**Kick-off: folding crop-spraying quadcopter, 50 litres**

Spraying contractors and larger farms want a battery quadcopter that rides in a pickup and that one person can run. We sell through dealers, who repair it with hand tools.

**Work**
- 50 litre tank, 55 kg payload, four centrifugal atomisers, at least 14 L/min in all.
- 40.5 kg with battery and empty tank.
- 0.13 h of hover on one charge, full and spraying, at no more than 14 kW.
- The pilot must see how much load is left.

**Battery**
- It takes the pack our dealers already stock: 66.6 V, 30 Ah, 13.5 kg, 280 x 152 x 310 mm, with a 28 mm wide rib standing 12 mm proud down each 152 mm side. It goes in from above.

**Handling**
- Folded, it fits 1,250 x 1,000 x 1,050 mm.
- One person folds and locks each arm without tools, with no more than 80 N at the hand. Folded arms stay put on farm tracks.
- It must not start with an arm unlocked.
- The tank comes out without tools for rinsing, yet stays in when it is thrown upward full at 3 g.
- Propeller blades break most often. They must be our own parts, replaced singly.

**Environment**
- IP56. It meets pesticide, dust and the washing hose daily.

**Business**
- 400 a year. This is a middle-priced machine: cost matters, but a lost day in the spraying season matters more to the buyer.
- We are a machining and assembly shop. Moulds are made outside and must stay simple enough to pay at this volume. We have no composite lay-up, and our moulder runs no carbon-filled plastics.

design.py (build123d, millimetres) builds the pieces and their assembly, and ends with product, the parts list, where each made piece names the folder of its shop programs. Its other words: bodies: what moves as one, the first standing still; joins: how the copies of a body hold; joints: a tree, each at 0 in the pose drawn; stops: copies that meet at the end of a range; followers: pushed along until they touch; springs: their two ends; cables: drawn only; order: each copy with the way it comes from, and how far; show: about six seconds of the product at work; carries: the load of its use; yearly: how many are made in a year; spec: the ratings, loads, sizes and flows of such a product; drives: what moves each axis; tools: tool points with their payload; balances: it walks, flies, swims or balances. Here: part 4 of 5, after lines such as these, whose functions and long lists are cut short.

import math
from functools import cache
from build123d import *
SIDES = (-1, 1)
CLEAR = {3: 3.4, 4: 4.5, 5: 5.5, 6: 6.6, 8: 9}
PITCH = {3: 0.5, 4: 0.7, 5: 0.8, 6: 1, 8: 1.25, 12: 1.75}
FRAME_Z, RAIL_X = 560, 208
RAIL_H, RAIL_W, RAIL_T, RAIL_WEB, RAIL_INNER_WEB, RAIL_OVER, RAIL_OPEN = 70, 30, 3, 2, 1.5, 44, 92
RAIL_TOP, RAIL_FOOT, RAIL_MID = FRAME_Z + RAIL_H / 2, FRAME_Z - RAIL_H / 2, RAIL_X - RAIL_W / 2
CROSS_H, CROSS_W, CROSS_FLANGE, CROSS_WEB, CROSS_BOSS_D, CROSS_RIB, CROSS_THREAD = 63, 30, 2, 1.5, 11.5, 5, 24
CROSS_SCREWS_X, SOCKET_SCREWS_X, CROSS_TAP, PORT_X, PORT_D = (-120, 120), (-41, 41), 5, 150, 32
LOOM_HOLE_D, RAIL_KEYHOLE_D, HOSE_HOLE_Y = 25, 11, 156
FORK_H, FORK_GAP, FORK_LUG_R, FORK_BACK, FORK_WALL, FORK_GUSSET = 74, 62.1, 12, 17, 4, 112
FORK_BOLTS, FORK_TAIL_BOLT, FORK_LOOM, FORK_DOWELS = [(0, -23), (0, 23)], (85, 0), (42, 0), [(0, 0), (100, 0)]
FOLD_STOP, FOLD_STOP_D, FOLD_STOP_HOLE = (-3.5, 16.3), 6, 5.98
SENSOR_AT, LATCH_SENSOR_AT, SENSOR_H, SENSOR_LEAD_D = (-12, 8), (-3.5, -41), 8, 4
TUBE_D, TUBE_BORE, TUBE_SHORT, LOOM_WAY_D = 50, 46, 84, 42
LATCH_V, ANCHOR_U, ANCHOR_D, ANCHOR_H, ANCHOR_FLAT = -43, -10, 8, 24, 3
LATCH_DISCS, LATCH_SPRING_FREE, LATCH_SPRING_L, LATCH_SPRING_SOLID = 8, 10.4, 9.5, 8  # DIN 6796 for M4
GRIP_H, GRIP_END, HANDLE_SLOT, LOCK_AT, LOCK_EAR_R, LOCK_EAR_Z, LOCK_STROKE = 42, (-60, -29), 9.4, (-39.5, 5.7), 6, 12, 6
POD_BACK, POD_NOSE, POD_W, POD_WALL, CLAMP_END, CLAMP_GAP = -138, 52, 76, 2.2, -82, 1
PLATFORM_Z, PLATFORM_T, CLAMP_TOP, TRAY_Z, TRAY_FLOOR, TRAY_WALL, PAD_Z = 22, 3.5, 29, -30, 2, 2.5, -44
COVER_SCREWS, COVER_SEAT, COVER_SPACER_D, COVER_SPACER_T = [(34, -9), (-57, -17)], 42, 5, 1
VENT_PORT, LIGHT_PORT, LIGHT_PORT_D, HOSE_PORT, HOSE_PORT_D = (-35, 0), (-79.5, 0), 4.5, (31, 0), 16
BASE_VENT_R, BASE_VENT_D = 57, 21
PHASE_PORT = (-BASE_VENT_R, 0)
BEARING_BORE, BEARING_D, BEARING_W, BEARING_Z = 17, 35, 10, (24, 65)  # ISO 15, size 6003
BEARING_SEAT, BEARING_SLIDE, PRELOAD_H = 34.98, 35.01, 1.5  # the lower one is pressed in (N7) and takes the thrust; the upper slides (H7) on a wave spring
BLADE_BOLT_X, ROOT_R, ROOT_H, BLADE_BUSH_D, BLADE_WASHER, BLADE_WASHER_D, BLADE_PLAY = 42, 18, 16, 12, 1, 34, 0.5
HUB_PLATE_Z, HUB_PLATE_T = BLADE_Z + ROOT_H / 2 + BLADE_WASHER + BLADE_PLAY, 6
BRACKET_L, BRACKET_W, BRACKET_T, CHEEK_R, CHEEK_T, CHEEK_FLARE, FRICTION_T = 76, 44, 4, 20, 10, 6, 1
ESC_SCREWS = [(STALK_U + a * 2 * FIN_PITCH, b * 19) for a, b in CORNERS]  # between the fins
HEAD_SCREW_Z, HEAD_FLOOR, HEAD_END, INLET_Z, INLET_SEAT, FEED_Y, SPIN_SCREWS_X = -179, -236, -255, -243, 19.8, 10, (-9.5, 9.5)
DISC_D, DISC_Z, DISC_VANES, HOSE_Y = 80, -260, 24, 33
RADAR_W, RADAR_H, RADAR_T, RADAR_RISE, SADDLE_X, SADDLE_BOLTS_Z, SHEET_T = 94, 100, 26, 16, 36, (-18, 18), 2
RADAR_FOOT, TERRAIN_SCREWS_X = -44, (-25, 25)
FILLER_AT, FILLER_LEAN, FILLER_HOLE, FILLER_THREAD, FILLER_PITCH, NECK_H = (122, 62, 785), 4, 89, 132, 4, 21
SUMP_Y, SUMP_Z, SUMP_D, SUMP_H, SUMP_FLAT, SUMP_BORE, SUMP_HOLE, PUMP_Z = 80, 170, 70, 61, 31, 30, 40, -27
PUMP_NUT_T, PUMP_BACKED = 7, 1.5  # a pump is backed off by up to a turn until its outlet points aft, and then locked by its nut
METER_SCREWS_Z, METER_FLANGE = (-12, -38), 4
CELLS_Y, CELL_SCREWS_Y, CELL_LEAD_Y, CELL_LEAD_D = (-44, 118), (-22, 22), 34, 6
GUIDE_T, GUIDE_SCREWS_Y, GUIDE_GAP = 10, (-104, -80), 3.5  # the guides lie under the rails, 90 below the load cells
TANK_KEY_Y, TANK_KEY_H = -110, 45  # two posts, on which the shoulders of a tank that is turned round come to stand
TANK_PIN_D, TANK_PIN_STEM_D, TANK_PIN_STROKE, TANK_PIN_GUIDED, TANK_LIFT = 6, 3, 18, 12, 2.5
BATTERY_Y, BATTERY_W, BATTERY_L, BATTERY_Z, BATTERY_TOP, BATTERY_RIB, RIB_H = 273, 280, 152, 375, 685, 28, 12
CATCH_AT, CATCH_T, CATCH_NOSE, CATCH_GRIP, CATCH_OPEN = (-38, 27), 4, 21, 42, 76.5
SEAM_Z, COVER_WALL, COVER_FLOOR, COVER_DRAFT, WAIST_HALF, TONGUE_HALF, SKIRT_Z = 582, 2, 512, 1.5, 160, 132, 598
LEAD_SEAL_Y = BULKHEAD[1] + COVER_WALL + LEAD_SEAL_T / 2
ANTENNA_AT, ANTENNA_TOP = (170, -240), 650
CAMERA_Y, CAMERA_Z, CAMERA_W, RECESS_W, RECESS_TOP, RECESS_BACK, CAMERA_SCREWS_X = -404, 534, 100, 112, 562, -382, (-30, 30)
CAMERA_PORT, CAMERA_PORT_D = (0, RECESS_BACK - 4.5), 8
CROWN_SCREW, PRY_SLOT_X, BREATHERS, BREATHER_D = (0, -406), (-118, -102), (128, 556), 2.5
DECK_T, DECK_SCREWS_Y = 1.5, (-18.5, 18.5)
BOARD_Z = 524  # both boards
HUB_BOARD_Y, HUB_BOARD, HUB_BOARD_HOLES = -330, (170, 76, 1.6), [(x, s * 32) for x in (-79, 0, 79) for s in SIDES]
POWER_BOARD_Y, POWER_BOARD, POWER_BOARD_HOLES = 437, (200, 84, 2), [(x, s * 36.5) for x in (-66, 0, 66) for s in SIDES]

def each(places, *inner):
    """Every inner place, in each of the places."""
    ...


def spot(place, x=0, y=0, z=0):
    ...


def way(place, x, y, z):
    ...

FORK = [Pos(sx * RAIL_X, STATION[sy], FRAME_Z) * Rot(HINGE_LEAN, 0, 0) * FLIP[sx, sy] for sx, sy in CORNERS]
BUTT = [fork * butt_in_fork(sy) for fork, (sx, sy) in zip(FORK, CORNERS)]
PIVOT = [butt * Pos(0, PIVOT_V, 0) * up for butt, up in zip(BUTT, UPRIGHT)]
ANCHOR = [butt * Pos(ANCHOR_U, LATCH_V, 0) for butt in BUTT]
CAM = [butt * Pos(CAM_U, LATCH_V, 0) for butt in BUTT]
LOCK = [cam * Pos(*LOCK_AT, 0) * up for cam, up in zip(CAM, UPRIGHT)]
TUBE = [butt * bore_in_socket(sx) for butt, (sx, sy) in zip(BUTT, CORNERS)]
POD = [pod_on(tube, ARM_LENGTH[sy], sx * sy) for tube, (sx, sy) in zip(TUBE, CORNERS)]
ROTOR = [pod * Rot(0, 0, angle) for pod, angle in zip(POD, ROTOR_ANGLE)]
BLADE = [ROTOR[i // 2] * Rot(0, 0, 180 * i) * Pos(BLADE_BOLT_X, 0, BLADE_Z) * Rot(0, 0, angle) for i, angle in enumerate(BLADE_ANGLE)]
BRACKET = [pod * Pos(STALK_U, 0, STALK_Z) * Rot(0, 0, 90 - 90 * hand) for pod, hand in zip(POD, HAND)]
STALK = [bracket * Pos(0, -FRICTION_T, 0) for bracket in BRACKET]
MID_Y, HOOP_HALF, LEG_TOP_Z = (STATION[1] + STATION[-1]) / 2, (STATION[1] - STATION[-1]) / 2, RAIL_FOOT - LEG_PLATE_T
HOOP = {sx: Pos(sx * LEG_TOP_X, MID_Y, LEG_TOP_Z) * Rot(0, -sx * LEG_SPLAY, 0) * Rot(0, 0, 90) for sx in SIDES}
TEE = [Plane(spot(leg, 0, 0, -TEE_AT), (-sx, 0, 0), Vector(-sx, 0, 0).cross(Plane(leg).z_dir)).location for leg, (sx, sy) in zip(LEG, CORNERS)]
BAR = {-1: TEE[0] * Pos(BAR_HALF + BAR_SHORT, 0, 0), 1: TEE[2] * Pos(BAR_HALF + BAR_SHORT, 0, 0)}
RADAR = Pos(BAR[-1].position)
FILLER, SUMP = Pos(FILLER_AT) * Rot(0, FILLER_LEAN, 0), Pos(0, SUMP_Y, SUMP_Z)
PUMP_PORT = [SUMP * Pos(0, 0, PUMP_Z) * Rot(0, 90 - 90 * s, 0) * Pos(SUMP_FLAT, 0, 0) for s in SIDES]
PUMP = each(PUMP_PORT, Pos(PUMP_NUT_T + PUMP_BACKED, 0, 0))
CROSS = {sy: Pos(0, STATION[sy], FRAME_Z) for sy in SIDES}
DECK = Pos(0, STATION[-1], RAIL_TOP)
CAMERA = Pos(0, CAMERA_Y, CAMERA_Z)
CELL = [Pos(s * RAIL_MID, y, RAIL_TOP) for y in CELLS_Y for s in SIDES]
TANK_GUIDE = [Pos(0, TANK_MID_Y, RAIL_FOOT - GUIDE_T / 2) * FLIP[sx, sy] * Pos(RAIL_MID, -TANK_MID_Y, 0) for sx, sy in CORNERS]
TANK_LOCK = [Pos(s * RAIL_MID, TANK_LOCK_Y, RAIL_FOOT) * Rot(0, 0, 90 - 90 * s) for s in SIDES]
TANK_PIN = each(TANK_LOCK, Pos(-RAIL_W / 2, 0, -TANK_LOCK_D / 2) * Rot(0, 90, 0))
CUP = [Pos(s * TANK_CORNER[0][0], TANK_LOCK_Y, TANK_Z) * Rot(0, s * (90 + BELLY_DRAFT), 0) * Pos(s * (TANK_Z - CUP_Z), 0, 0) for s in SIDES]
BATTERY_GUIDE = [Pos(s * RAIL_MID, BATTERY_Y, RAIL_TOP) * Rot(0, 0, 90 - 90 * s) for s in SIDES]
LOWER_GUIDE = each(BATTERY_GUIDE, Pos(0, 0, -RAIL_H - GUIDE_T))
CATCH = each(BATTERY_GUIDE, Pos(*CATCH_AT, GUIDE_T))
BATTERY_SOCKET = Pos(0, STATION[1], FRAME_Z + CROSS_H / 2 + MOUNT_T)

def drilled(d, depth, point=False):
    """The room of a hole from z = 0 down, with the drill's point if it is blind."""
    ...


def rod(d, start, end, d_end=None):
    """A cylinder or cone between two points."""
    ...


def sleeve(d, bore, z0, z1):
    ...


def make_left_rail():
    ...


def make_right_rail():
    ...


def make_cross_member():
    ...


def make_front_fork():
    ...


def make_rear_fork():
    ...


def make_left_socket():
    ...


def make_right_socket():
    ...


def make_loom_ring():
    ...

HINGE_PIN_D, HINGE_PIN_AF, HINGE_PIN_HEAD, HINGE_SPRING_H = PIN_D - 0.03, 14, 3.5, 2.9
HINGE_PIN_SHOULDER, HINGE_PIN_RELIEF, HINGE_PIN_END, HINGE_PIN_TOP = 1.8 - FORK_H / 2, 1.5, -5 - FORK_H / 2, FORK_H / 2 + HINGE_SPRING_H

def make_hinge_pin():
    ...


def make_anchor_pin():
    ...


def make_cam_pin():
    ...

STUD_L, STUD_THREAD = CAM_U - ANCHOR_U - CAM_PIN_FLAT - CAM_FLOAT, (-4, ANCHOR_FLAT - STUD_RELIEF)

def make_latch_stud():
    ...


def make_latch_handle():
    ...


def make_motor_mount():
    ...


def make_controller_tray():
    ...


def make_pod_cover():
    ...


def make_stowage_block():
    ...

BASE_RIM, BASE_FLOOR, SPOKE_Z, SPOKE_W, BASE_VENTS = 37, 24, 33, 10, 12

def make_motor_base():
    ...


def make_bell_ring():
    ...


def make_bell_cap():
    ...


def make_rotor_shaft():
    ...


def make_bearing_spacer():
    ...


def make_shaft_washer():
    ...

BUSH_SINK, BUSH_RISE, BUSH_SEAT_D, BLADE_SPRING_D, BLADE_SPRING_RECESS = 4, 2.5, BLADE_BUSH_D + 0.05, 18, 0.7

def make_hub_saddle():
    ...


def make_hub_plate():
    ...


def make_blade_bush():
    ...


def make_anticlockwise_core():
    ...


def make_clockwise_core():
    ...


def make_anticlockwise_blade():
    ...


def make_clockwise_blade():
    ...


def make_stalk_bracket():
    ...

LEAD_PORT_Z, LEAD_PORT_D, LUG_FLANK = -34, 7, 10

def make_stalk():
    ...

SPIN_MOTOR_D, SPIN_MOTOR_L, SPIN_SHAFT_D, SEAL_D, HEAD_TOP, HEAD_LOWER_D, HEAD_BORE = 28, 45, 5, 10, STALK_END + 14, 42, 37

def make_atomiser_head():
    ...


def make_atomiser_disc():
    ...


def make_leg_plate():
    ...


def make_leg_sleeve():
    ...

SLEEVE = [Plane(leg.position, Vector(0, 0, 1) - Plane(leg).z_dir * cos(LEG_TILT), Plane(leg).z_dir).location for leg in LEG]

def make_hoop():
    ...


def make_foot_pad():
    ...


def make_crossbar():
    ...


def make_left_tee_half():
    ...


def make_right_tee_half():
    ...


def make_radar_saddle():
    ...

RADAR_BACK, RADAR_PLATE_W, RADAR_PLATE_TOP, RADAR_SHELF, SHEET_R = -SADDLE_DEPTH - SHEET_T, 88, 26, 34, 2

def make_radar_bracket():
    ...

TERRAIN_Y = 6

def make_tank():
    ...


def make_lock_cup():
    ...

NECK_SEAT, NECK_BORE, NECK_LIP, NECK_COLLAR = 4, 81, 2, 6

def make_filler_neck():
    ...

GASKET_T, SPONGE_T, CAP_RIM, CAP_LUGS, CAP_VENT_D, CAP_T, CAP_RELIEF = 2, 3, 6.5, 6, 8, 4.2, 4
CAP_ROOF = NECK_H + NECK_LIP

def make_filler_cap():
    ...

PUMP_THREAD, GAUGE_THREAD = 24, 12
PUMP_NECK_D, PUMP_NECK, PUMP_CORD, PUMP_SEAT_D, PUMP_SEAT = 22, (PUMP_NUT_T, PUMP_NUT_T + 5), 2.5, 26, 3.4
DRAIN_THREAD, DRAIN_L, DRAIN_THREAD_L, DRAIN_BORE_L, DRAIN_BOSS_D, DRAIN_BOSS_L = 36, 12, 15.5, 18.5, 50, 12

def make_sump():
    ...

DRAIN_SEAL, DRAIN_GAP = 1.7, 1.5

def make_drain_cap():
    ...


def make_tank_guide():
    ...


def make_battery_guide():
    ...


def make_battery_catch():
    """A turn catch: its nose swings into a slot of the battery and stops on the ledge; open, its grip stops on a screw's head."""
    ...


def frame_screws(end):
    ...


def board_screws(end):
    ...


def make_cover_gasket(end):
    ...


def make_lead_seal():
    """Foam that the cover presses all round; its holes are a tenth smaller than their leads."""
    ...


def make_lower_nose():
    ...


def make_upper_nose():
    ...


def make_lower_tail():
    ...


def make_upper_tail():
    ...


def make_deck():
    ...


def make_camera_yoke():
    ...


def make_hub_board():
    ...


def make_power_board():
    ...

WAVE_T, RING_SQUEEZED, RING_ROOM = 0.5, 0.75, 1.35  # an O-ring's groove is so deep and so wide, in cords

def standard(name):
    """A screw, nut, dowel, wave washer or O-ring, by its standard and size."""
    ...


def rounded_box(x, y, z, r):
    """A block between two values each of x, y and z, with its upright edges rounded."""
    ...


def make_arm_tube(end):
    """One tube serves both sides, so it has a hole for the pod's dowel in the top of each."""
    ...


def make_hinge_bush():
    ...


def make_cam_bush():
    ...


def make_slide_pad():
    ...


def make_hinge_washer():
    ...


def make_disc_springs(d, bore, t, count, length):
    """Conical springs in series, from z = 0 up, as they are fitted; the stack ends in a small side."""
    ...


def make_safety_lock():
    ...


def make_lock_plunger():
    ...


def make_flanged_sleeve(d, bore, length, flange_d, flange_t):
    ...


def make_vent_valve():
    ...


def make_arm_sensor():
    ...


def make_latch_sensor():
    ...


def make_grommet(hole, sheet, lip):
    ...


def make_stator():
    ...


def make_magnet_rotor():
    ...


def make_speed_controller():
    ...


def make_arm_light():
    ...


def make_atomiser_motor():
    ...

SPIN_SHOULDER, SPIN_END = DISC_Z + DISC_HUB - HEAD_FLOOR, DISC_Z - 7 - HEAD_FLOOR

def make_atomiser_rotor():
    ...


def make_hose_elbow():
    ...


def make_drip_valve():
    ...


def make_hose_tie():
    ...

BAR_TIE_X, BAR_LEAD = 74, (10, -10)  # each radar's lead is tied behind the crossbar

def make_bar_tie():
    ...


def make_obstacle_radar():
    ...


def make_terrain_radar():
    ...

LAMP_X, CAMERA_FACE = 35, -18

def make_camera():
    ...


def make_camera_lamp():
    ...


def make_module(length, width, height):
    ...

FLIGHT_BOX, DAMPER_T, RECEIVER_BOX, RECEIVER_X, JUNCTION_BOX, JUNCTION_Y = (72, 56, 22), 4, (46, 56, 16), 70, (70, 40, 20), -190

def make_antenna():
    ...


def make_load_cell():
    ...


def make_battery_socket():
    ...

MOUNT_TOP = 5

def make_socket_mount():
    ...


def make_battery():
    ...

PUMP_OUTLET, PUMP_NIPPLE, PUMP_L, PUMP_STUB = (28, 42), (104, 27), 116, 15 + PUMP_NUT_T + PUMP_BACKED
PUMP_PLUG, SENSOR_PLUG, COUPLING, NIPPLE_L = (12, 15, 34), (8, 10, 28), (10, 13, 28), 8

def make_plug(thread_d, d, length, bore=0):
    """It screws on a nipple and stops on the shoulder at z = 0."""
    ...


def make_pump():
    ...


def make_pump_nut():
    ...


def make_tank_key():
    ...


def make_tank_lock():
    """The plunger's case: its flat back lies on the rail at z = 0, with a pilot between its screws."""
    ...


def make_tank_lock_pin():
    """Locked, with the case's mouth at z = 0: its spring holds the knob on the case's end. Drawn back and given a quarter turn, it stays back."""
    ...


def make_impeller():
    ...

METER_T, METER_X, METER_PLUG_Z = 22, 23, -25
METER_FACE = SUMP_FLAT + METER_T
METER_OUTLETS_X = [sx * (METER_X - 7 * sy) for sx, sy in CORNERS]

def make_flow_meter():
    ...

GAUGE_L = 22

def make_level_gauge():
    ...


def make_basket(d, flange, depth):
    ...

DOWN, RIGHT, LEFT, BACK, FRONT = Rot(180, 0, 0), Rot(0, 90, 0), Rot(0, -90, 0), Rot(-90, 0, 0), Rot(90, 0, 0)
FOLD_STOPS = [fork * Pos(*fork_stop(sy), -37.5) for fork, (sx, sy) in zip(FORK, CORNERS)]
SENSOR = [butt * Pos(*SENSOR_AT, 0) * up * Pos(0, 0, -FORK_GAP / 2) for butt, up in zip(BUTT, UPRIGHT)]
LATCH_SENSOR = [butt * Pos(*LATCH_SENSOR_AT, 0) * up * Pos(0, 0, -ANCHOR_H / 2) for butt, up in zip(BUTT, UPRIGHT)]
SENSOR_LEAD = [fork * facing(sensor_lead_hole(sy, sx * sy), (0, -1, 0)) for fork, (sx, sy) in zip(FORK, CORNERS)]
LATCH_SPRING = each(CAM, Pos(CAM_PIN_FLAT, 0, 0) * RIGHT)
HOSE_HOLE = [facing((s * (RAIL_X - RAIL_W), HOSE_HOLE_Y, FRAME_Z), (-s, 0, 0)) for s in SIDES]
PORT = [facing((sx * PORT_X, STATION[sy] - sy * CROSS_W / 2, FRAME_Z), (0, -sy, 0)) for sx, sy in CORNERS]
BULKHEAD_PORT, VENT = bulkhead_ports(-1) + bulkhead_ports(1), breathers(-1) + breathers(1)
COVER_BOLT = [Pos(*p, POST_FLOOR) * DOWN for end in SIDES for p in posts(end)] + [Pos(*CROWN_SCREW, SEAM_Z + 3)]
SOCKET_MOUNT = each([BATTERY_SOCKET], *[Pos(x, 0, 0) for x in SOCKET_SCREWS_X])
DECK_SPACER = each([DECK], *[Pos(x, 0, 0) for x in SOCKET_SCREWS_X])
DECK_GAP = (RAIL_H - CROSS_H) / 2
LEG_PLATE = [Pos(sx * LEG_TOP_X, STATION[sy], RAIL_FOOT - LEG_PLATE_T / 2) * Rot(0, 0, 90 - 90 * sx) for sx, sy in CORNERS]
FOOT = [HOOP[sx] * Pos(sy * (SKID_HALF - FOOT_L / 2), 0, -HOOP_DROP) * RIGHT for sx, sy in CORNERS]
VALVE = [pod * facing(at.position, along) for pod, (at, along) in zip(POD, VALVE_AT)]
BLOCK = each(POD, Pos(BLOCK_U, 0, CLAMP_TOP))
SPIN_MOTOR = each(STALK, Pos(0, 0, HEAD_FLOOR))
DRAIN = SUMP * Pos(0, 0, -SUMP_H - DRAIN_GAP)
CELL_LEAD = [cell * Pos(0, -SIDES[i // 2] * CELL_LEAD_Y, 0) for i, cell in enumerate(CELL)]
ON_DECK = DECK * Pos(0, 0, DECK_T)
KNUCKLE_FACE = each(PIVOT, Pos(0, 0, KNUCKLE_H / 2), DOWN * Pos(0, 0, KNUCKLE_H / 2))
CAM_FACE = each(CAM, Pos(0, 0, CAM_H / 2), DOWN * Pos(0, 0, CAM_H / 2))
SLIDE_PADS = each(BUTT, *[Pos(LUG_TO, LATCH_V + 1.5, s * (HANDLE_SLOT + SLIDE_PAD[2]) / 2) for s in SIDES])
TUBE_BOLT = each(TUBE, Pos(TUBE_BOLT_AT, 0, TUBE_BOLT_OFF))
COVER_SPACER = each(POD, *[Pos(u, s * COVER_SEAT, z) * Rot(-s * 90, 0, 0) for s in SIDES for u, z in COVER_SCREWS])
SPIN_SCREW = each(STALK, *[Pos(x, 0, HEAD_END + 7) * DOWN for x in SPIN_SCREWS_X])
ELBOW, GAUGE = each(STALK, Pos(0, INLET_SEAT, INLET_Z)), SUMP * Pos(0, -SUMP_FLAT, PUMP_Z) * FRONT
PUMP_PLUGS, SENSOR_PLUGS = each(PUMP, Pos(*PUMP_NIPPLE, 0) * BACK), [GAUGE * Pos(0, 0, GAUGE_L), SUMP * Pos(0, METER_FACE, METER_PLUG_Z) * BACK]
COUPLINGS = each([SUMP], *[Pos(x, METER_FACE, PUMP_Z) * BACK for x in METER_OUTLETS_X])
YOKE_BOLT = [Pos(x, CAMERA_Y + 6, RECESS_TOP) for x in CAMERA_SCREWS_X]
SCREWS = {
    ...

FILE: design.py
    "Catch spring": ("DIN137 M4", each(CATCH, Pos(0, 0, CATCH_T))),
    "Catch bolt": ("ISO7380 M4x20", each(CATCH, Pos(0, 0, CATCH_T + WAVE_T))),
    "Catch nut": ("ISO10511 M4", each(CATCH, Pos(0, 0, -GUIDE_T) * DOWN)),
    "Socket screw, thread lock": ("ISO7380 M3x12", each(SOCKET_MOUNT, Pos(0, 0, MOUNT_TOP + 0.8))),
    "Deck screw, thread lock": ("ISO7380 M3x5", each([ON_DECK], *[Pos(s * RAIL_MID, y, 0) for s in SIDES for y in DECK_SCREWS_Y])),
    "Deck spacer screw, thread lock": ("ISO7380 M3x8", each(DECK_SPACER, Pos(0, 0, DECK_T))),
    "Antenna screw, nylon patch": ("ISO7380 M3x8", each([DECK], *[Pos(s * ANTENNA_AT[0], 0, 0) * DOWN for s in SIDES])),
    "Floor screw, nylon patch": ("ISO7380 M3x6", [Pos(*p, FRAME_Z - CROSS_H / 2 - 3) * DOWN for end in SIDES for p in frame_screws(end)]),
    "Cover screw": ("TAPPING 2.9x13", each(COVER_BOLT, Pos(0, 0, 0.5))),
    "Board screw": ("TAPPING 2.9x9.5", [Pos(*p, BOARD_Z + size[2]) for end, size in zip(SIDES, (HUB_BOARD, POWER_BOARD)) for p in board_screws(end)]),
    "Yoke screw": ("ISO7380 M3x10", each(YOKE_BOLT, Pos(0, 0, COVER_WALL + 0.5))),
    "Yoke nut": ("ISO10511 M3", each(YOKE_BOLT, Pos(0, 0, -SHEET_T) * DOWN)),
    "Camera screw, nylon patch": ("ISO7380 M3x8", each([CAMERA], Pos(CAMERA_W / 2 - 4 + SHEET_T, 6, 0) * RIGHT, Pos(4 - CAMERA_W / 2 - SHEET_T, 6, 0) * LEFT)),
    "Meter screw": ("ISO4762 M4x12", each([SUMP], *[Pos(0, SUMP_FLAT + METER_FLANGE, z) * BACK for z in METER_SCREWS_Z])),
    "Pump ring": (f"ORING {PUMP_NECK_D}x{PUMP_CORD}", each(PUMP_PORT, RIGHT * Pos(0, 0, -PUMP_SEAT / 2))),
    "Gauge ring": ("ORING 12x1.5", each([GAUGE], Pos(0, 0, RING_SQUEEZED * 1.5 / 2))),
    "Elbow ring": ("ORING 8x1", each(ELBOW, BACK * Pos(0, 0, RING_SQUEEZED / 2))),
}


def placed(piece, places):
    return [piece.moved(place) for place in places]


def screws(name):
    size, places = SCREWS[name]
    return placed(standard(size), places)


if __name__ == "__main__":
    assembly = Compound(children=[
        Pos(-RAIL_X, MID_Y, FRAME_Z) * make_left_rail(),  # Left rail-1
        Pos(RAIL_X, MID_Y, FRAME_Z) * make_right_rail(),  # Right rail-1
        *placed(make_cross_member(), CROSS.values()),  # Cross member
        *placed(make_front_fork(), FORK[:2]),  # Front fork
        *placed(make_rear_fork(), FORK[2:]),  # Rear fork
        *placed(rod(FOLD_STOP_D, (0, 0, 0), (0, 0, 75)), FOLD_STOPS),  # Fold stop
        *placed(make_arm_sensor(), SENSOR),  # Arm sensor
        *placed(make_latch_sensor(), LATCH_SENSOR),  # Latch sensor
        *placed(make_flanged_sleeve(SENSOR_LEAD_D, 2.5, FORK_WALL, 6, 1), SENSOR_LEAD),  # Sensor grommet
        *placed(make_grommet(LOOM_HOLE_D, RAIL_WEB, 3), each(FORK, Pos(0, *FORK_LOOM) * RIGHT)),  # Loom grommet
        *placed(make_grommet(LOOM_HOLE_D, RAIL_INNER_WEB, 3), HOSE_HOLE),  # Rail grommet
        *placed(make_grommet(PORT_D, CROSS_W, 2), PORT),  # Port grommet
        *placed(make_grommet(CELL_LEAD_D, RAIL_T, 1.5), CELL_LEAD),  # Lead grommet
        *placed(make_grommet(HOSE_PORT_D, TRAY_FLOOR, 1.5), each(POD, Pos(*HOSE_PORT, TRAY_Z + TRAY_FLOOR))),  # Hose grommet
        *placed(make_grommet(LEAD_PORT_D, 2.5, 1.5), each(STALK, Pos(0, 14.3, LEAD_PORT_Z) * BACK)),  # Stalk grommet
        *placed(make_flanged_sleeve(LIGHT_PORT_D, 2.5, 10, 6.5, 1), each(POD[:2], Pos(*LIGHT_PORT, CLAMP_TOP))),  # Light grommet
        *placed(make_flanged_sleeve(BASE_VENT_D, 17, 6, 24, 1), each(POD, Pos(*PHASE_PORT, BASE_FLOOR))),  # Phase grommet
        *placed(make_hinge_pin(), PIVOT),  # Hinge pin
        *placed(make_disc_springs(23, 10.5, 2.5, 1, HINGE_SPRING_H), each(PIVOT, Pos(0, 0, FORK_H / 2))),  # Hinge disc spring
        *placed(make_anchor_pin(), ANCHOR),  # Anchor pin
        *placed(make_latch_stud(), each(ANCHOR, RIGHT)),  # Latch stud
        *placed(make_cam_pin(), CAM),  # Cam pin
        *placed(make_disc_springs(9, 4.3, 1, LATCH_DISCS, LATCH_SPRING_L), LATCH_SPRING),  # Latch disc springs
        *placed(make_latch_handle(), CAM),  # Latch handle
        *placed(make_cam_bush(), CAM_FACE),  # Cam bush
        *placed(make_slide_pad(), SLIDE_PADS),  # Slide pad
        *placed(make_safety_lock(), LOCK),  # Safety lock
        *placed(make_lock_plunger(), LOCK),  # Lock plunger
        *placed(make_left_socket(), BUTT[::2]),  # Left socket
        *placed(make_right_socket(), BUTT[1::2]),  # Right socket
        *placed(make_hinge_bush(), KNUCKLE_FACE),  # Hinge bush
        *placed(make_hinge_washer(), KNUCKLE_FACE),  # Hinge washer
        *placed(make_loom_ring(), each(BUTT, Pos(0.5, 0, 0) * RIGHT)),  # Loom ring
        *placed(sleeve(8, 5.2, 1 - TUBE_BORE / 2, TUBE_BORE / 2 - 1), each(TUBE_BOLT, FRONT)),  # Bolt sleeve
        *placed(make_arm_tube(-1), TUBE[:2]),  # Front arm tube
        *placed(make_arm_tube(1), TUBE[2:]),  # Rear arm tube
        *placed(make_motor_mount(), POD),  # Motor mount
        *placed(make_controller_tray(), POD),  # Controller tray
        *placed(make_speed_controller(), POD),  # Speed controller
        *placed(make_pod_cover(), POD),  # Pod cover

        *placed(make_flanged_sleeve(COVER_SPACER_D, 3.2, COVER_SEAT - POD_W / 2, 7.6, COVER_SPACER_T), COVER_SPACER),  # Cover spacer
        *placed(make_arm_light(), BLOCK[:2]),  # Arm light
        *placed(make_stowage_block(), BLOCK[2:]),  # Stowage block
        *placed(make_motor_base(), POD),  # Motor base
        *placed(make_stator(), POD),  # Stator
        *placed(sleeve(BEARING_D, 23.2, 0, BEARING_W), each(POD, *[Pos(0, 0, z) for z in BEARING_Z])),  # Bearing outer ring
        *placed(sleeve(22.8, BEARING_BORE, 0, BEARING_W), each(POD, *[Pos(0, 0, z) for z in BEARING_Z])),  # Bearing inner ring
        *placed(sleeve(BEARING_D - 0.5, 28, -PRELOAD_H, 0), each(POD, Pos(0, 0, BEARING_Z[1]))),  # Bearing wave spring
        *placed(make_bearing_spacer(), ROTOR),  # Bearing spacer
        *placed(make_rotor_shaft(), ROTOR),  # Rotor shaft
        *placed(make_shaft_washer(), ROTOR),  # Shaft washer
        *placed(make_magnet_rotor(), ROTOR),  # Magnet rotor
        *placed(make_bell_ring(), ROTOR),  # Bell ring
        *placed(make_bell_cap(), ROTOR),  # Bell cap
        *placed(make_hub_saddle(), ROTOR),  # Hub saddle
        *placed(make_hub_plate(), each(ROTOR, Pos(0, 0, HUB_PLATE_Z))),  # Hub plate
        *placed(make_blade_bush(), BLADE),  # Blade bush
        *placed(sleeve(BLADE_WASHER_D, BLADE_BUSH_D + 0.2, 0, BLADE_WASHER), each(BLADE, Pos(0, 0, -ROOT_H / 2 - BLADE_WASHER), Pos(0, 0, ROOT_H / 2))),  # Blade washer
        *placed(sleeve(BLADE_SPRING_D, BLADE_BUSH_D + 0.4, 0, BLADE_SPRING_RECESS + BLADE_PLAY), each(BLADE, Pos(0, 0, ROOT_H / 2 + BLADE_WASHER))),  # Blade wave spring
        *placed(make_anticlockwise_core(), BLADE[:2] + BLADE[6:]),  # Anticlockwise core
        *placed(make_clockwise_core(), BLADE[2:6]),  # Clockwise core
        *placed(make_anticlockwise_blade(), BLADE[:2] + BLADE[6:]),  # Anticlockwise blade
        *placed(make_clockwise_blade(), BLADE[2:6]),  # Clockwise blade
        *placed(make_stalk_bracket(), BRACKET),  # Stalk bracket
        *placed(sleeve(32, CLEAR[5], 0, FRICTION_T), each(BRACKET, FRONT)),  # Friction washer
        *placed(make_stalk(), STALK),  # Stalk
        *placed(make_hose_tie(), STALK),  # Hose tie
        *placed(make_atomiser_head(), STALK),  # Atomiser head
        *placed(make_atomiser_motor(), SPIN_MOTOR),  # Atomiser motor
        *placed(make_atomiser_rotor(), SPIN_MOTOR),  # Atomiser rotor
        *placed(sleeve(SEAL_D + 0.3, SPIN_SHAFT_D, 0, 4), each(STALK, Pos(0, 0, HEAD_END + 2))),  # Shaft seal
        *placed(sleeve(5.5, 3.1, 0, 0.5), SPIN_SCREW + COVER_BOLT + each(YOKE_BOLT, Pos(0, 0, COVER_WALL))),  # Screw washer
        *placed(make_atomiser_disc(), each(STALK, Pos(0, 0, DISC_Z))),  # Atomiser disc
        *placed(make_hose_elbow(), ELBOW),  # Hose elbow
        *placed(make_drip_valve(), VALVE),  # Drip valve
        *placed(make_leg_plate(), LEG_PLATE),  # Leg plate
        *placed(make_leg_sleeve(), SLEEVE),  # Leg sleeve
        *placed(make_hoop(), [HOOP[-1], HOOP[1] * Rot(0, 0, 180)]),  # Landing hoop
        *placed(make_foot_pad(), FOOT),  # Foot pad
        *placed(make_crossbar(), BAR.values()),  # Crossbar
        *placed(make_left_tee_half(), TEE),  # Left tee half
        *placed(make_right_tee_half(), TEE),  # Right tee half
        *placed(make_radar_saddle(), each([RADAR], *[Pos(s * SADDLE_X, 0, 0) * Rot(0, 0, turn) for turn in (0, 180) for s in SIDES])),  # Radar saddle
        *placed(make_bar_tie(), each([RADAR], *[Pos(s * BAR_TIE_X, 0, 0) for s in SIDES])),  # Bar tie
        RADAR * make_radar_bracket(),  # Radar bracket-1
        RADAR * make_obstacle_radar(),  # Obstacle radar-1
        RADAR * make_terrain_radar(),  # Terrain radar-1
        *placed(make_load_cell(), CELL),  # Load cell
        *placed(make_tank_guide(), TANK_GUIDE),  # Tank guide
        *placed(make_tank_key(), [Pos(s * RAIL_MID, TANK_KEY_Y, RAIL_TOP) for s in SIDES]),  # Tank key
        *placed(make_tank_lock(), TANK_LOCK),  # Tank lock
        *placed(make_tank_lock_pin(), TANK_PIN),  # Tank lock pin
        make_tank(),  # Tank-1
        *placed(make_lock_cup(), CUP),  # Lock cup
        FILLER * make_filler_neck(),  # Filler neck-1
        FILLER * Pos(0, 0, NECK_SEAT) * make_basket(NECK_BORE - 3, 112, 50),  # Strainer-1
        FILLER * Pos(0, 0, NECK_H + NECK_LIP / 2) * sleeve(FILLER_THREAD + 0.4, 121, -SPONGE_T / 2, SPONGE_T / 2),  # Cap gasket-1
        FILLER * Pos(0, 0, CAP_ROOF) * make_vent_valve(),  # Vent valve-1
        FILLER * make_filler_cap(),  # Filler cap-1
        SUMP * make_sump(),  # Sump-1
        DRAIN * Pos(0, 0, DRAIN_GAP / 2) * sleeve(46, DRAIN_THREAD - 3, -GASKET_T / 2, GASKET_T / 2),  # Drain gasket-1
        DRAIN * make_drain_cap(),  # Drain cap-1
        SUMP * Pos(0, 0, -2) * make_basket(24, SUMP_BORE - 0.4, SUMP_H + DRAIN_GAP + 4),  # Outlet filter-1
        *placed(make_pump(), PUMP),  # Pump
        *placed(make_impeller(), each(PUMP, RIGHT)),  # Impeller
        *placed(make_pump_nut(), each(PUMP_PORT, RIGHT)),  # Pump nut
        SUMP * make_flow_meter(),  # Flow meter-1
        GAUGE * make_level_gauge(),  # Level gauge-1
        *placed(make_plug(*PUMP_PLUG), PUMP_PLUGS),  # Pump plug
        *placed(make_plug(*SENSOR_PLUG), SENSOR_PLUGS),  # Sensor plug
        *placed(make_plug(*COUPLING, bore=6), COUPLINGS),  # Hose coupling
        *placed(make_battery_guide(), BATTERY_GUIDE + LOWER_GUIDE),  # Battery guide
        *placed(make_battery_catch(), CATCH),  # Battery catch
        BATTERY_SOCKET * make_battery_socket(),  # Battery socket-1
        *placed(make_socket_mount(), SOCKET_MOUNT),  # Socket mount
        *placed(sleeve(9, 3.2, MOUNT_TOP, MOUNT_TOP + 0.8), SOCKET_MOUNT),  # Socket washer
        Pos(0, LEAD_SEAL_Y, 0) * FRONT * make_lead_seal(),  # Tail seal-1
        Pos(0, BATTERY_Y, 0) * make_battery(),  # Battery-1
        make_lower_nose(),  # Lower nose cover-1
        make_upper_nose(),  # Upper nose cover-1
        make_lower_tail(),  # Lower tail cover-1
        make_upper_tail(),  # Upper tail cover-1
        make_cover_gasket(-1),  # Nose gasket-1
        make_cover_gasket(1),  # Tail gasket-1
        *placed(make_grommet(PORT_D, COVER_WALL + 0.5, 2), BULKHEAD_PORT),  # Bulkhead grommet
        Pos(*CAMERA_PORT, RECESS_TOP + COVER_WALL) * make_flanged_sleeve(CAMERA_PORT_D, 6.6, COVER_WALL, 10, 1),  # Camera grommet-1
        *placed(drilled(BREATHER_D + 0.15, 1.4), each(VENT[:2], Pos(0, 0, -1)) + each(VENT[2:], Pos(0, 0, -0.3))),  # Vent plug
        Pos(0, HUB_BOARD_Y, BOARD_Z) * make_hub_board(),  # Hub board-1
        Pos(0, POWER_BOARD_Y, BOARD_Z) * make_power_board(),  # Power board-1
        DECK * make_deck(),  # Deck-1
        *placed(sleeve(8, 3.2, -DECK_GAP, 0), DECK_SPACER),  # Deck spacer
        ON_DECK * rounded_box((-32, 32), (-24, 24), (0, DAMPER_T), 3),  # Damper pad-1
        ON_DECK * Pos(0, 0, DAMPER_T) * make_module(*FLIGHT_BOX),  # Flight controller-1
        ON_DECK * Pos(-RECEIVER_X, 0, 0) * make_module(*RECEIVER_BOX),  # RTK receiver-1
        ON_DECK * Pos(RECEIVER_X, 0, 0) * make_module(*RECEIVER_BOX),  # Radio receiver-1
        *placed(make_antenna(), each([ON_DECK], *[Pos(s * ANTENNA_AT[0], 0, 0) for s in SIDES])),  # RTK antenna
        Pos(0, JUNCTION_Y, COVER_FLOOR + COVER_WALL) * make_module(*JUNCTION_BOX),  # Junction box-1
        CAMERA * make_camera_yoke(),  # Camera yoke-1
        CAMERA * make_camera(),  # Camera-1
        *placed(make_camera_lamp(), each([CAMERA], *[Pos(s * LAMP_X, CAMERA_FACE + 1.5, 0) * FRONT for s in SIDES])),  # Camera lamp
        *screws("Fork screw, thread lock"),  # Fork screw, thread lock
        *screws("Fork dowel"),  # Fork dowel
        *screws("Fork tail screw, thread lock"),  # Fork tail screw, thread lock
        *screws("Sensor screw, thread lock"),  # Sensor screw, thread lock
        *screws("Latch sensor screw, thread lock"),  # Latch sensor screw, thread lock
        *screws("Hinge nut, thread lock"),  # Hinge nut, thread lock
        *screws("Latch screw, thread lock"),  # Latch screw, thread lock
        *screws("Tube bolt"),  # Tube bolt
        *screws("Tube nut"),  # Tube nut
        *screws("Pod dowel"),  # Pod dowel
        *screws("Clamp screw, thread lock"),  # Clamp screw, thread lock
        *screws("Motor screw, thread lock"),  # Motor screw, thread lock
        *screws("Shaft screw, thread lock"),  # Shaft screw, thread lock
        *screws("Hub screw, thread lock"),  # Hub screw, thread lock
        *screws("Trim screw, thread lock"),  # Trim screw, thread lock
        *screws("Blade bolt, thread lock"),  # Blade bolt, thread lock
        *screws("Pod screw, thread lock"),  # Pod screw, thread lock
        *screws("Controller screw, thread lock"),  # Controller screw, thread lock
        *screws("Block screw, nylon patch"),  # Block screw, nylon patch
        *screws("Bracket screw, thread lock"),  # Bracket screw, thread lock
        *screws("Stalk bolt"),  # Stalk bolt
        *screws("Stalk nut"),  # Stalk nut
        *screws("Head screw, thread lock"),  # Head screw, thread lock
        *screws("Atomiser screw, thread lock"),  # Atomiser screw, thread lock
        *screws("Disc nut"),  # Disc nut
        *screws("Leg screw, thread lock"),  # Leg screw, thread lock
        *screws("Leg bolt"),  # Leg bolt
        *screws("Leg nut"),  # Leg nut
        *screws("Tee bolt"),  # Tee bolt
        *screws("Tee nut"),  # Tee nut
        *screws("Radar screw, nylon patch"),  # Radar screw, nylon patch
        *screws("Terrain screw, nylon patch"),  # Terrain screw, nylon patch
        *screws("Cell screw, thread lock"),  # Cell screw, thread lock
        *screws("Guide screw, thread lock"),  # Guide screw, thread lock
        *screws("Tank lock screw, thread lock"),  # Tank lock screw, thread lock
        *screws("Catch spring"),  # Catch spring
        *screws("Catch bolt"),  # Catch bolt
        *screws("Catch nut"),  # Catch nut
        *screws("Socket screw, thread lock"),  # Socket screw, thread lock
        *screws("Deck screw, thread lock"),  # Deck screw, thread lock
        *screws("Deck spacer screw, thread lock"),  # Deck spacer screw, thread lock
        *screws("Antenna screw, nylon patch"),  # Antenna screw, nylon patch
        *screws("Floor screw, nylon patch"),  # Floor screw, nylon patch
        *screws("Cover screw"),  # Cover screw
        *screws("Board screw"),  # Board screw
        *screws("Yoke screw"),  # Yoke screw
        *screws("Yoke nut"),  # Yoke nut
        *screws("Camera screw, nylon patch"),  # Camera screw, nylon patch
        *screws("Meter screw"),  # Meter screw
        *screws("Pump ring"),  # Pump ring
        *screws("Gauge ring"),  # Gauge ring
        *screws("Elbow ring"),  # Elbow ring
    ])


def made(name, material, finish, **more):
    return {name: {"folder": name.lower().replace(" ", "_"), "material": material, "finish": finish, **more}}


def unit(name, sold_as, grams, material, finish, **more):
    return {name: {"bought": sold_as, "grams": grams, "material": material, "finish": finish, **more}}


def thread(d, start, end, male=False, pitch=None):
    return {"male": male, "d": d, "pitch": pitch or PITCH[d], "from": list(start), "to": list(end)}


def on(k, *names):
    """The copies of these pieces that belong to arm k; a name may come with its number an arm."""
    pairs = [(name, 1) if isinstance(name, str) else name for name in names]
    return [f"{name}-{k * count + i + 1}" for name, count in pairs for i in range(count)]


def first(count, name, start=0):
    return [f"{name}-{start + i + 1}" for i in range(count)]


def every(name):
    return first(len(SCREWS[name][1]), name)


def put(copies, place=Pos(), along=(0, 0, 1), travel=60):
    return {"put": [copies] if isinstance(copies, str) else copies, "from": way(place, *along), "travel": travel}


def fasten(copies, travel=None):
    """Screws and nuts go on along their own axes, those that point the same way in one step."""
    steps = {}
    for copy in copies:
        name, number = copy.rsplit("-", 1)
        size, places = SCREWS[name]
        length = float(size.split("x")[1]) if "x" in size else 8
        steps.setdefault((*way(places[int(number) - 1], 0, 0, 1), travel or length + 2), []).append(copy)
    return [{"put": names, "from": list(key[:3]), "travel": key[3]} for key, names in steps.items()]


def group(name, base, steps):
    return {"group": name, "steps": [{"put": [base]}, *steps]}


def hinge(name, base, moves, place, axis=(0, 0, 1), **more):
    return {"name": name, "type": "hinge", "on": base, "moves": moves, "at": spot(place), "axis": way(place, *axis), **more}


def slide(*where, **more):
    return {**hinge(*where, **more), "type": "slide"}


ALLOY, SHEET, STAINLESS, HARD_STAINLESS, NYLON, ACETAL = "aluminium 6061-T6", "aluminium 5052-H32", "stainless steel 303", "stainless steel 420", "PA6-GF30", "acetal (POM)"
BLACK_METAL, BLACK, RUBBER, GREY, WHITE = "#17181a anodised", "#18191b plastic", "black rubber", "#a3a8ac plastic", "#f3f3f1 plastic"
FORKS, TUBES = ["Front fork-1", "Front fork-2", "Rear fork-1", "Rear fork-2"], ["Front arm tube-1", "Front arm tube-2", "Rear arm tube-1", "Rear arm tube-2"]
SOCKETS, TOPS = ["Left socket-1", "Right socket-1", "Left socket-2", "Right socket-2"], ["Arm light-1", "Arm light-2", "Stowage block-1", "Stowage block-2"]
BLADES = first(2, "Anticlockwise blade") + first(4, "Clockwise blade") + first(2, "Anticlockwise blade", 2)
CORES = [blade.replace("blade", "core") for blade in BLADES]
MOTOR_NAME = "frameless outrunner motor 130 x 25, 36N42P, 50 rpm/V, 66.6 V"
ATOMISER_NAME = "brushless atomiser motor 2845 with driver and pulse input, 66.6 V 300 W, 15000 rpm"
LOCK_NAME = "spring-loaded index plunger M8 x 1, pin 4, stroke 6"
TANK_LOCK_NAME = f"spring-loaded index plunger with flange and rest position, hardened stainless pin {TANK_PIN_D}, stroke {TANK_PIN_STROKE}"
PUMP_NAME = "impeller pump with brushless motor and driver, 66.6 V 80 W, 8000 rpm, 8 L/min at 1.2 bar"

PIECES = {}
for name in ("Left rail", "Right rail", "Cross member", "Latch handle", "Motor mount", "Controller tray", "Motor base", "Bell cap",
             "Hub saddle", "Hub plate", "Leg plate", "Leg sleeve", "Landing hoop", "Crossbar", "Radar saddle", "Atomiser head", "Battery catch"):
    PIECES |= made(name, ALLOY, BLACK_METAL)
for name in ("Front fork", "Rear fork", "Left socket", "Right socket"):
    PIECES |= made(name, "aluminium 7075-T6", BLACK_METAL)
for name in ("Rotor shaft", "Shaft washer", "Blade bush"):
    PIECES |= made(name, STAINLESS, "stainless steel")
for name in ("Stalk bracket", "Stalk", "Atomiser disc", "Left tee half", "Right tee half", "Stowage block"):
    PIECES |= made(name, NYLON, BLACK)
for name in ("Anticlockwise blade", "Clockwise blade", "Anticlockwise core", "Clockwise core"):
    PIECES |= made(name, NYLON, "#3d4249 plastic")
for name in ("Lower nose cover", "Upper nose cover", "Lower tail cover", "Upper tail cover"):
    PIECES |= made(name, "ASA", GREY)
for name in ("Tank guide", "Battery guide", "Loom ring"):
    PIECES |= made(name, ACETAL, BLACK)
for name in ("Radar bracket", "Deck", "Camera yoke"):
    PIECES |= made(name, SHEET, BLACK_METAL)
for name in ("Hub board", "Power board"):
    PIECES |= made(name, "FR4", "green plastic")

for entry in (
    made("Hinge pin", HARD_STAINLESS, "stainless steel", threads=[thread(8, (0, 0, HINGE_PIN_END), (0, 0, HINGE_PIN_SHOULDER - HINGE_PIN_RELIEF), True)]),
    made("Cam pin", HARD_STAINLESS, "stainless steel"),
    made("Anchor pin", HARD_STAINLESS, "stainless steel", threads=[thread(5, (-ANCHOR_D / 2, 0, 0), (ANCHOR_FLAT, 0, 0))]),
    made("Latch stud", HARD_STAINLESS, "stainless steel", threads=[thread(5, (0, 0, STUD_THREAD[0]), (0, 0, STUD_THREAD[1]), True)]),
    made("Bell ring", ALLOY, "aluminium"),
    made("Bearing spacer", ALLOY, "aluminium"),
    made("Pod cover", "foam", "#b4b5b6 plastic"),
    made("Foot pad", "rubber EPDM", RUBBER),
    made("Tank", "HDPE", WHITE),
    made("Filler neck", "HDPE", BLACK, threads=[thread(FILLER_THREAD, (0, 0, NECK_COLLAR), (0, 0, NECK_H), True, FILLER_PITCH)]),
    made("Filler cap", "PP", BLACK, threads=[thread(FILLER_THREAD, (0, 0, CAP_RIM), (0, 0, CAP_ROOF - CAP_RELIEF), False, FILLER_PITCH)]),
    made("Sump", "HDPE", WHITE, threads=[thread(DRAIN_THREAD, (0, 0, -SUMP_H), (0, 0, DRAIN_THREAD_L - SUMP_H), False, 2)]),
    made("Drain cap", ACETAL, BLACK, threads=[thread(DRAIN_THREAD, (0, 0, 4), (0, 0, DRAIN_L + DRAIN_SEAL), True, 2)]),
    unit("Front arm tube", "roll-wrapped 3K carbon tube 50 x 46, cut to 660 and drilled", 305, "carbon fibre", "#242527 plastic"),
    unit("Rear arm tube", "roll-wrapped 3K carbon tube 50 x 46, cut to 618 and drilled", 285, "carbon fibre", "#242527 plastic"),
    unit("Hinge bush", "plain bush 10 x 12 x 12, PTFE-lined bronze", 3.5, "phosphor bronze", "bronze"),
    unit("Cam bush", "plain bush 10 x 12 x 10, PTFE-lined bronze", 2.9, "phosphor bronze", "bronze"),
    unit("Slide pad", "slide pad of PTFE-faced fabric laminate 8 x 12 x 1.5, for bonding", 0.2, "phenolic laminate", BLACK),
    unit("Hinge washer", "fibre friction washer 12.2 x 22 x 1, chamfered", 0.35, "phenolic laminate", BLACK),
    unit("Hinge disc spring", "conical spring washer DIN 6796 for M10, free height 3.2", 6, "stainless spring steel 301", "stainless steel"),
    unit("Latch disc springs", f"{LATCH_DISCS} conical spring washers DIN 6796 for M4 in series, free length {LATCH_SPRING_FREE}", 3, "stainless spring steel 301",
         "stainless steel"),
    unit("Safety lock", LOCK_NAME, 6, STAINLESS, "stainless steel", threads=[thread(8, (0, 0, LOCK_EAR_Z), (0, 0, HANDLE_SLOT / 2), True, 1)]),
    unit("Lock plunger", LOCK_NAME, 4, STAINLESS, BLACK),
    unit("Bolt sleeve", "nylon spacer 5.2 x 8 x 44", 1.5, "PA6", BLACK),
    unit("Bearing wave spring", "wave spring washer 28 x 34.5 to preload a bearing, free height 3, 90 N at 1.5", 1, "stainless spring steel 301", "stainless steel"),
    unit("Blade wave spring", "wave spring washer 12.4 x 18, free height 2.4, 150 N at 1.2, flat at 0.5", 0.4, "stainless spring steel 301", "stainless steel"),
    unit("Tank key", "nylon post 12 x 45 with an M4 stud", 6, "PA6", BLACK, threads=[thread(4, (0, 0, 0), (0, 0, -4), True)]),
    unit("Socket mount", "anti-vibration grommet with spacer tube for M3, for a 7 mm hole in 4 mm", 0.6, "rubber EPDM", RUBBER),
    unit("Socket washer", "washer ISO 7093 for M3", 0.3, "stainless steel 304", "stainless steel"),
    made("Tail seal", "foam", RUBBER),
    made("Lock cup", "HDPE", WHITE),
    unit("Tank lock", TANK_LOCK_NAME, 8, ALLOY, BLACK_METAL),
    unit("Tank lock pin", TANK_LOCK_NAME, 10, HARD_STAINLESS, BLACK),
    unit("Nose gasket", "adhesive strip of closed-cell EPDM foam 3 x 3, cut to 950", 1, "foam", RUBBER),
    unit("Tail gasket", "adhesive strip of closed-cell EPDM foam 3 x 3, cut to 780", 1, "foam", RUBBER),
    unit("Bulkhead grommet", "grommet for a 32 mm hole in 2 to 2.5 mm, sealed round its leads with silicone", 2.5, "rubber EPDM", RUBBER),
    unit("Camera grommet", "sleeve grommet for an 8 mm hole, 2 long, sealed round its leads with silicone", 0.1, "rubber EPDM", RUBBER),
    unit("Vent plug", "porous PTFE vent plug for a 2.5 mm hole, lets air through and no water", 0.01, "PTFE", BLACK),
    unit("Deck spacer", "spacer 3.2 x 8 x 3.5", 0.4, ALLOY, "aluminium"),
    unit("Fold stop", "hardened dowel pin ISO 8734 6 x 75", 16, HARD_STAINLESS, "stainless steel"),
    unit("Cover spacer", "shoulder washer for M3, 5 x 4", 0.1, "PA6", BLACK),
    unit("Screw washer", "nylon washer 3.1 x 5.5 x 0.5, to seal the screw's head", 0.02, "PA6", BLACK),
    unit("Vent valve", "duckbill valve for an 8 mm hole in 4 mm, lets air in", 0.5, "rubber EPDM", RUBBER),
    unit("Stalk grommet", "open grommet for a 7 mm hole in 2.5 mm", 0.3, "rubber EPDM", RUBBER),
    unit("Light grommet", "sleeve grommet for a 4.5 mm hole, 10 long", 0.1, "rubber EPDM", RUBBER),
    unit("Phase grommet", "sleeve grommet for a 21 mm hole, 6 long", 1, "rubber EPDM", RUBBER),
    unit("Sensor grommet", "sleeve grommet for a 4 mm hole, 4 long", 0.1, "rubber EPDM", RUBBER),
    unit("Arm sensor", "inductive proximity sensor, flat, range 3 mm on steel, NPN, normally open, 12 V 0.1 W", 6, "PBT-GF30", BLACK, threads=[thread(3, (0, 0, 0), (0, 0, 6))]),
    unit("Latch sensor", "inductive proximity sensor, flat, sensing on its face, range 4 mm on steel, NPN, normally open, 12 V 0.1 W", 5, "PBT-GF30", BLACK),
    unit("Loom grommet", "open grommet for a 25 mm hole in 2 mm", 2, "rubber EPDM", RUBBER),
    unit("Rail grommet", "open grommet for a 25 mm hole in 1.5 mm", 2, "rubber EPDM", RUBBER),
    unit("Port grommet", "sleeve grommet for a 32 mm hole, 30 long", 6, "rubber EPDM", RUBBER),
    unit("Hose grommet", "open grommet for a 16 mm hole in 2 mm", 1, "rubber EPDM", RUBBER),
    unit("Lead grommet", "open grommet for a 6 mm hole in 3 mm", 0.3, "rubber EPDM", RUBBER),
    unit("Stator", MOTOR_NAME, 1050, "electrical steel M270-35A", "copper"),
    unit("Magnet rotor", MOTOR_NAME, 360, "steel", "steel"),
    unit("Speed controller", "potted field-oriented speed controller, 66.6 V, 80 A lasting, 200 A peak, opto-isolated pulse inputs, with two fused outlets", 260,
         "aluminium 6061-T6", BLACK_METAL, threads=[thread(3, (u, v, TRAY_Z + TRAY_FLOOR), (u, v, TRAY_Z + TRAY_FLOOR + 5)) for u, v in ESC_SCREWS]),
    unit("Arm light", "LED position light with its own driver for 24 to 80 V, 2 W", 12, "PC", BLACK),
    unit("Blade washer", "acetal thrust washer 12 x 34 x 1", 1.1, ACETAL, BLACK),
    unit("Friction washer", "fibre friction washer 5.5 x 32 x 1", 1, "phenolic laminate", BLACK),
    unit("Hose tie", "cable tie 4 x 150", 1, "PA6", BLACK, flexible=True),
    unit("Bar tie", "cable tie 4 x 120", 0.6, "PA6", BLACK, flexible=True),
    unit("Atomiser motor", ATOMISER_NAME, 78, "aluminium 6061-T6", BLACK_METAL, threads=[thread(3, (x, 0, 0), (x, 0, 5)) for x in SPIN_SCREWS_X]),
    unit("Atomiser rotor", ATOMISER_NAME, 35, "stainless steel 420", "stainless steel", threads=[thread(4, (0, 0, SPIN_END), (0, 0, DISC_Z - HEAD_FLOOR), True)]),
    unit("Shaft seal", "lip seal 5 x 10 x 4", 0.5, "rubber FKM", RUBBER),
    unit("Hose elbow", "push-in swivel elbow, M8 to 10 mm hose", 5, ACETAL, "#aab3bb plastic", threads=[thread(8, (0, 0, 0), (0, -8, 0), True)]),
    unit("Drip valve", "in-line anti-drip check valve, opens at 0.15 bar, push-in 8 to 10 mm", 6, ACETAL, "#aab3bb plastic"),
    unit("Obstacle radar", "24 GHz obstacle radar 12 V 3 W, CAN", 160, "PC", BLACK,
         threads=[thread(4, (s * SADDLE_X, RADAR_BACK, z), (s * SADDLE_X, RADAR_BACK - 10, z)) for s in SIDES for z in SADDLE_BOLTS_Z]),
    unit("Terrain radar", "24 GHz terrain radar 12 V 2 W, CAN", 90, "PC", BLACK,
         threads=[thread(4, (x, TERRAIN_Y, RADAR_FOOT), (x, TERRAIN_Y, RADAR_FOOT - 8)) for x in TERRAIN_SCREWS_X]),
    unit("Camera", "FPV camera with lamp holders and video lead, 12 V 3 W", 60, "PC", BLACK,
         threads=[thread(3, (s * (CAMERA_W / 2 - 4), 6, 0), (s * (CAMERA_W / 2 - 11), 6, 0)) for s in SIDES]),
    unit("Camera lamp", "LED lamp with reflector, 12 V 4 W", 3, "PC", "chrome"),
    unit("Load cell", "compression load cell with platen, 50 kg, 5 V", 50, "aluminium 7075-T6", "aluminium"),
    unit("Junction box", "potted four-channel load cell amplifier with moulded-in leads, 5 V 0.3 W, CAN", 30, "ABS", BLACK),
    unit("Flight controller", "agricultural flight controller with two IMUs, barometer and compass, CAN and five pulse outputs, in an IP67 case with sealed plugs, 12 V 4 W",
         95, ALLOY, BLACK_METAL),
    unit("Damper pad", "adhesive damping pad 64 x 48 x 4", 3, "foam", RUBBER),
    unit("RTK receiver", "two-antenna RTK receiver in an IP67 case with sealed plugs, 5 V 1.5 W", 45, "ABS", BLACK),
    unit("Radio receiver", "2.4 GHz control and video link in an IP67 case with sealed plugs, 12 V 5 W", 55, "ABS", BLACK),
    unit("RTK antenna", "helical GNSS antenna, active", 18, "ABS", BLACK, threads=[thread(3, (0, 0, 0), (0, 0, 8))]),
    unit("Battery", "smart lithium polymer battery 18S 66.6 V 30 Ah with switch, fuse, precharge, protection and thermistors", 13500, "PC-ABS", "#2b2d30 plastic"),
    unit("Battery socket", "blade connector for the battery, 300 A lasting, 600 A for seconds, with CAN pins", 110, "PA6-GF30 V0", BLACK),
    unit("Strainer", "filler strainer basket 78 x 50, 30 mesh", 20, "PP", WHITE),
    unit("Outlet filter", "filter basket 24 x 67, 50 mesh", 8, "PP", WHITE),
    unit("Cap gasket", "flat gasket of soft closed-cell EPDM foam 121 x 132 x 3", 1.5, "foam", RUBBER),
    unit("Drain gasket", "flat gasket 33 x 46 x 2", 2, "rubber EPDM", RUBBER),
    unit("Pump", PUMP_NAME, 230, "PPS-GF40", BLACK,
         threads=[thread(PUMP_THREAD, (-a, 0, 0), (-b, 0, 0), True, 1.5) for a, b in ((0, PUMP_NECK[0]), (PUMP_NECK[1], PUMP_STUB))]
         + [thread(PUMP_PLUG[0], (*PUMP_NIPPLE, 0), (PUMP_NIPPLE[0], PUMP_NIPPLE[1] + NIPPLE_L, 0), True, 1)]),
    unit("Impeller", PUMP_NAME, 70, "PPS-GF40", BLACK),
    unit("Pump nut", "lock nut M24 x 1.5", 7, "PPS-GF40", BLACK, threads=[thread(PUMP_THREAD, (0, 0, 0), (0, 0, PUMP_NUT_T), False, 1.5)]),
    unit("Flow meter", "two-channel impeller flow meter 12 V 1 W, 0.5 to 10 L/min", 110, "PPS-GF40", BLACK,
         threads=[thread(d, (x, METER_FACE, z), (x, METER_FACE + NIPPLE_L, z), True, 1)
                  for d, x, z in [(SENSOR_PLUG[0], 0, METER_PLUG_Z)] + [(COUPLING[0], x, PUMP_Z) for x in METER_OUTLETS_X]]),
    unit("Level gauge", "optical liquid level switch M12, 5 V", 12, "PPSU", BLACK,
         threads=[thread(GAUGE_THREAD, (0, 0, 0), (0, 0, -14), True), thread(SENSOR_PLUG[0], (0, 0, GAUGE_L), (0, 0, GAUGE_L + NIPPLE_L), True, 1)]),
    *[unit(name, sold_as, grams, material, BLACK, threads=[thread(size[0], (0, 0, 0), (0, 0, NIPPLE_L), False, 1)]) for name, sold_as, grams, material, size in (
        ("Pump plug", "cable socket M12 x 1, keyed, 4 poles, 4 A, IP67", 9, "PA6", PUMP_PLUG),
        ("Sensor plug", "cable socket M8 x 1, keyed, 4 poles, IP67", 4, "PA6", SENSOR_PLUG),
        ("Hose coupling", "screw-on hose coupling M10 x 1 with face seal and shut-off valve, for 8 mm hose", 4, ACETAL, COUPLING))],
):
    PIECES |= entry
PIECES |= {"Bearing outer ring": {"bought": "BEARING 6003"}, "Bearing inner ring": {"bought": "BEARING 6003"}}
PIECES |= {name: {"bought": size, "finish": RUBBER if size.startswith("ORING") else "stainless steel"} for name, (size, places) in SCREWS.items()}
PIECES["Latch screw, thread lock"]["finish"] = "zinc steel"  # class 12.9; the other screws are A2-70

BODIES, JOINS, JOINTS, STOPS, DRIVES, ARM_STEPS, BLADE_STEPS = {"frame": ["Left rail-1"]}, [], [], [], [], [], []
FOLDED, FOLLOWERS, SPRINGS = {}, [], []
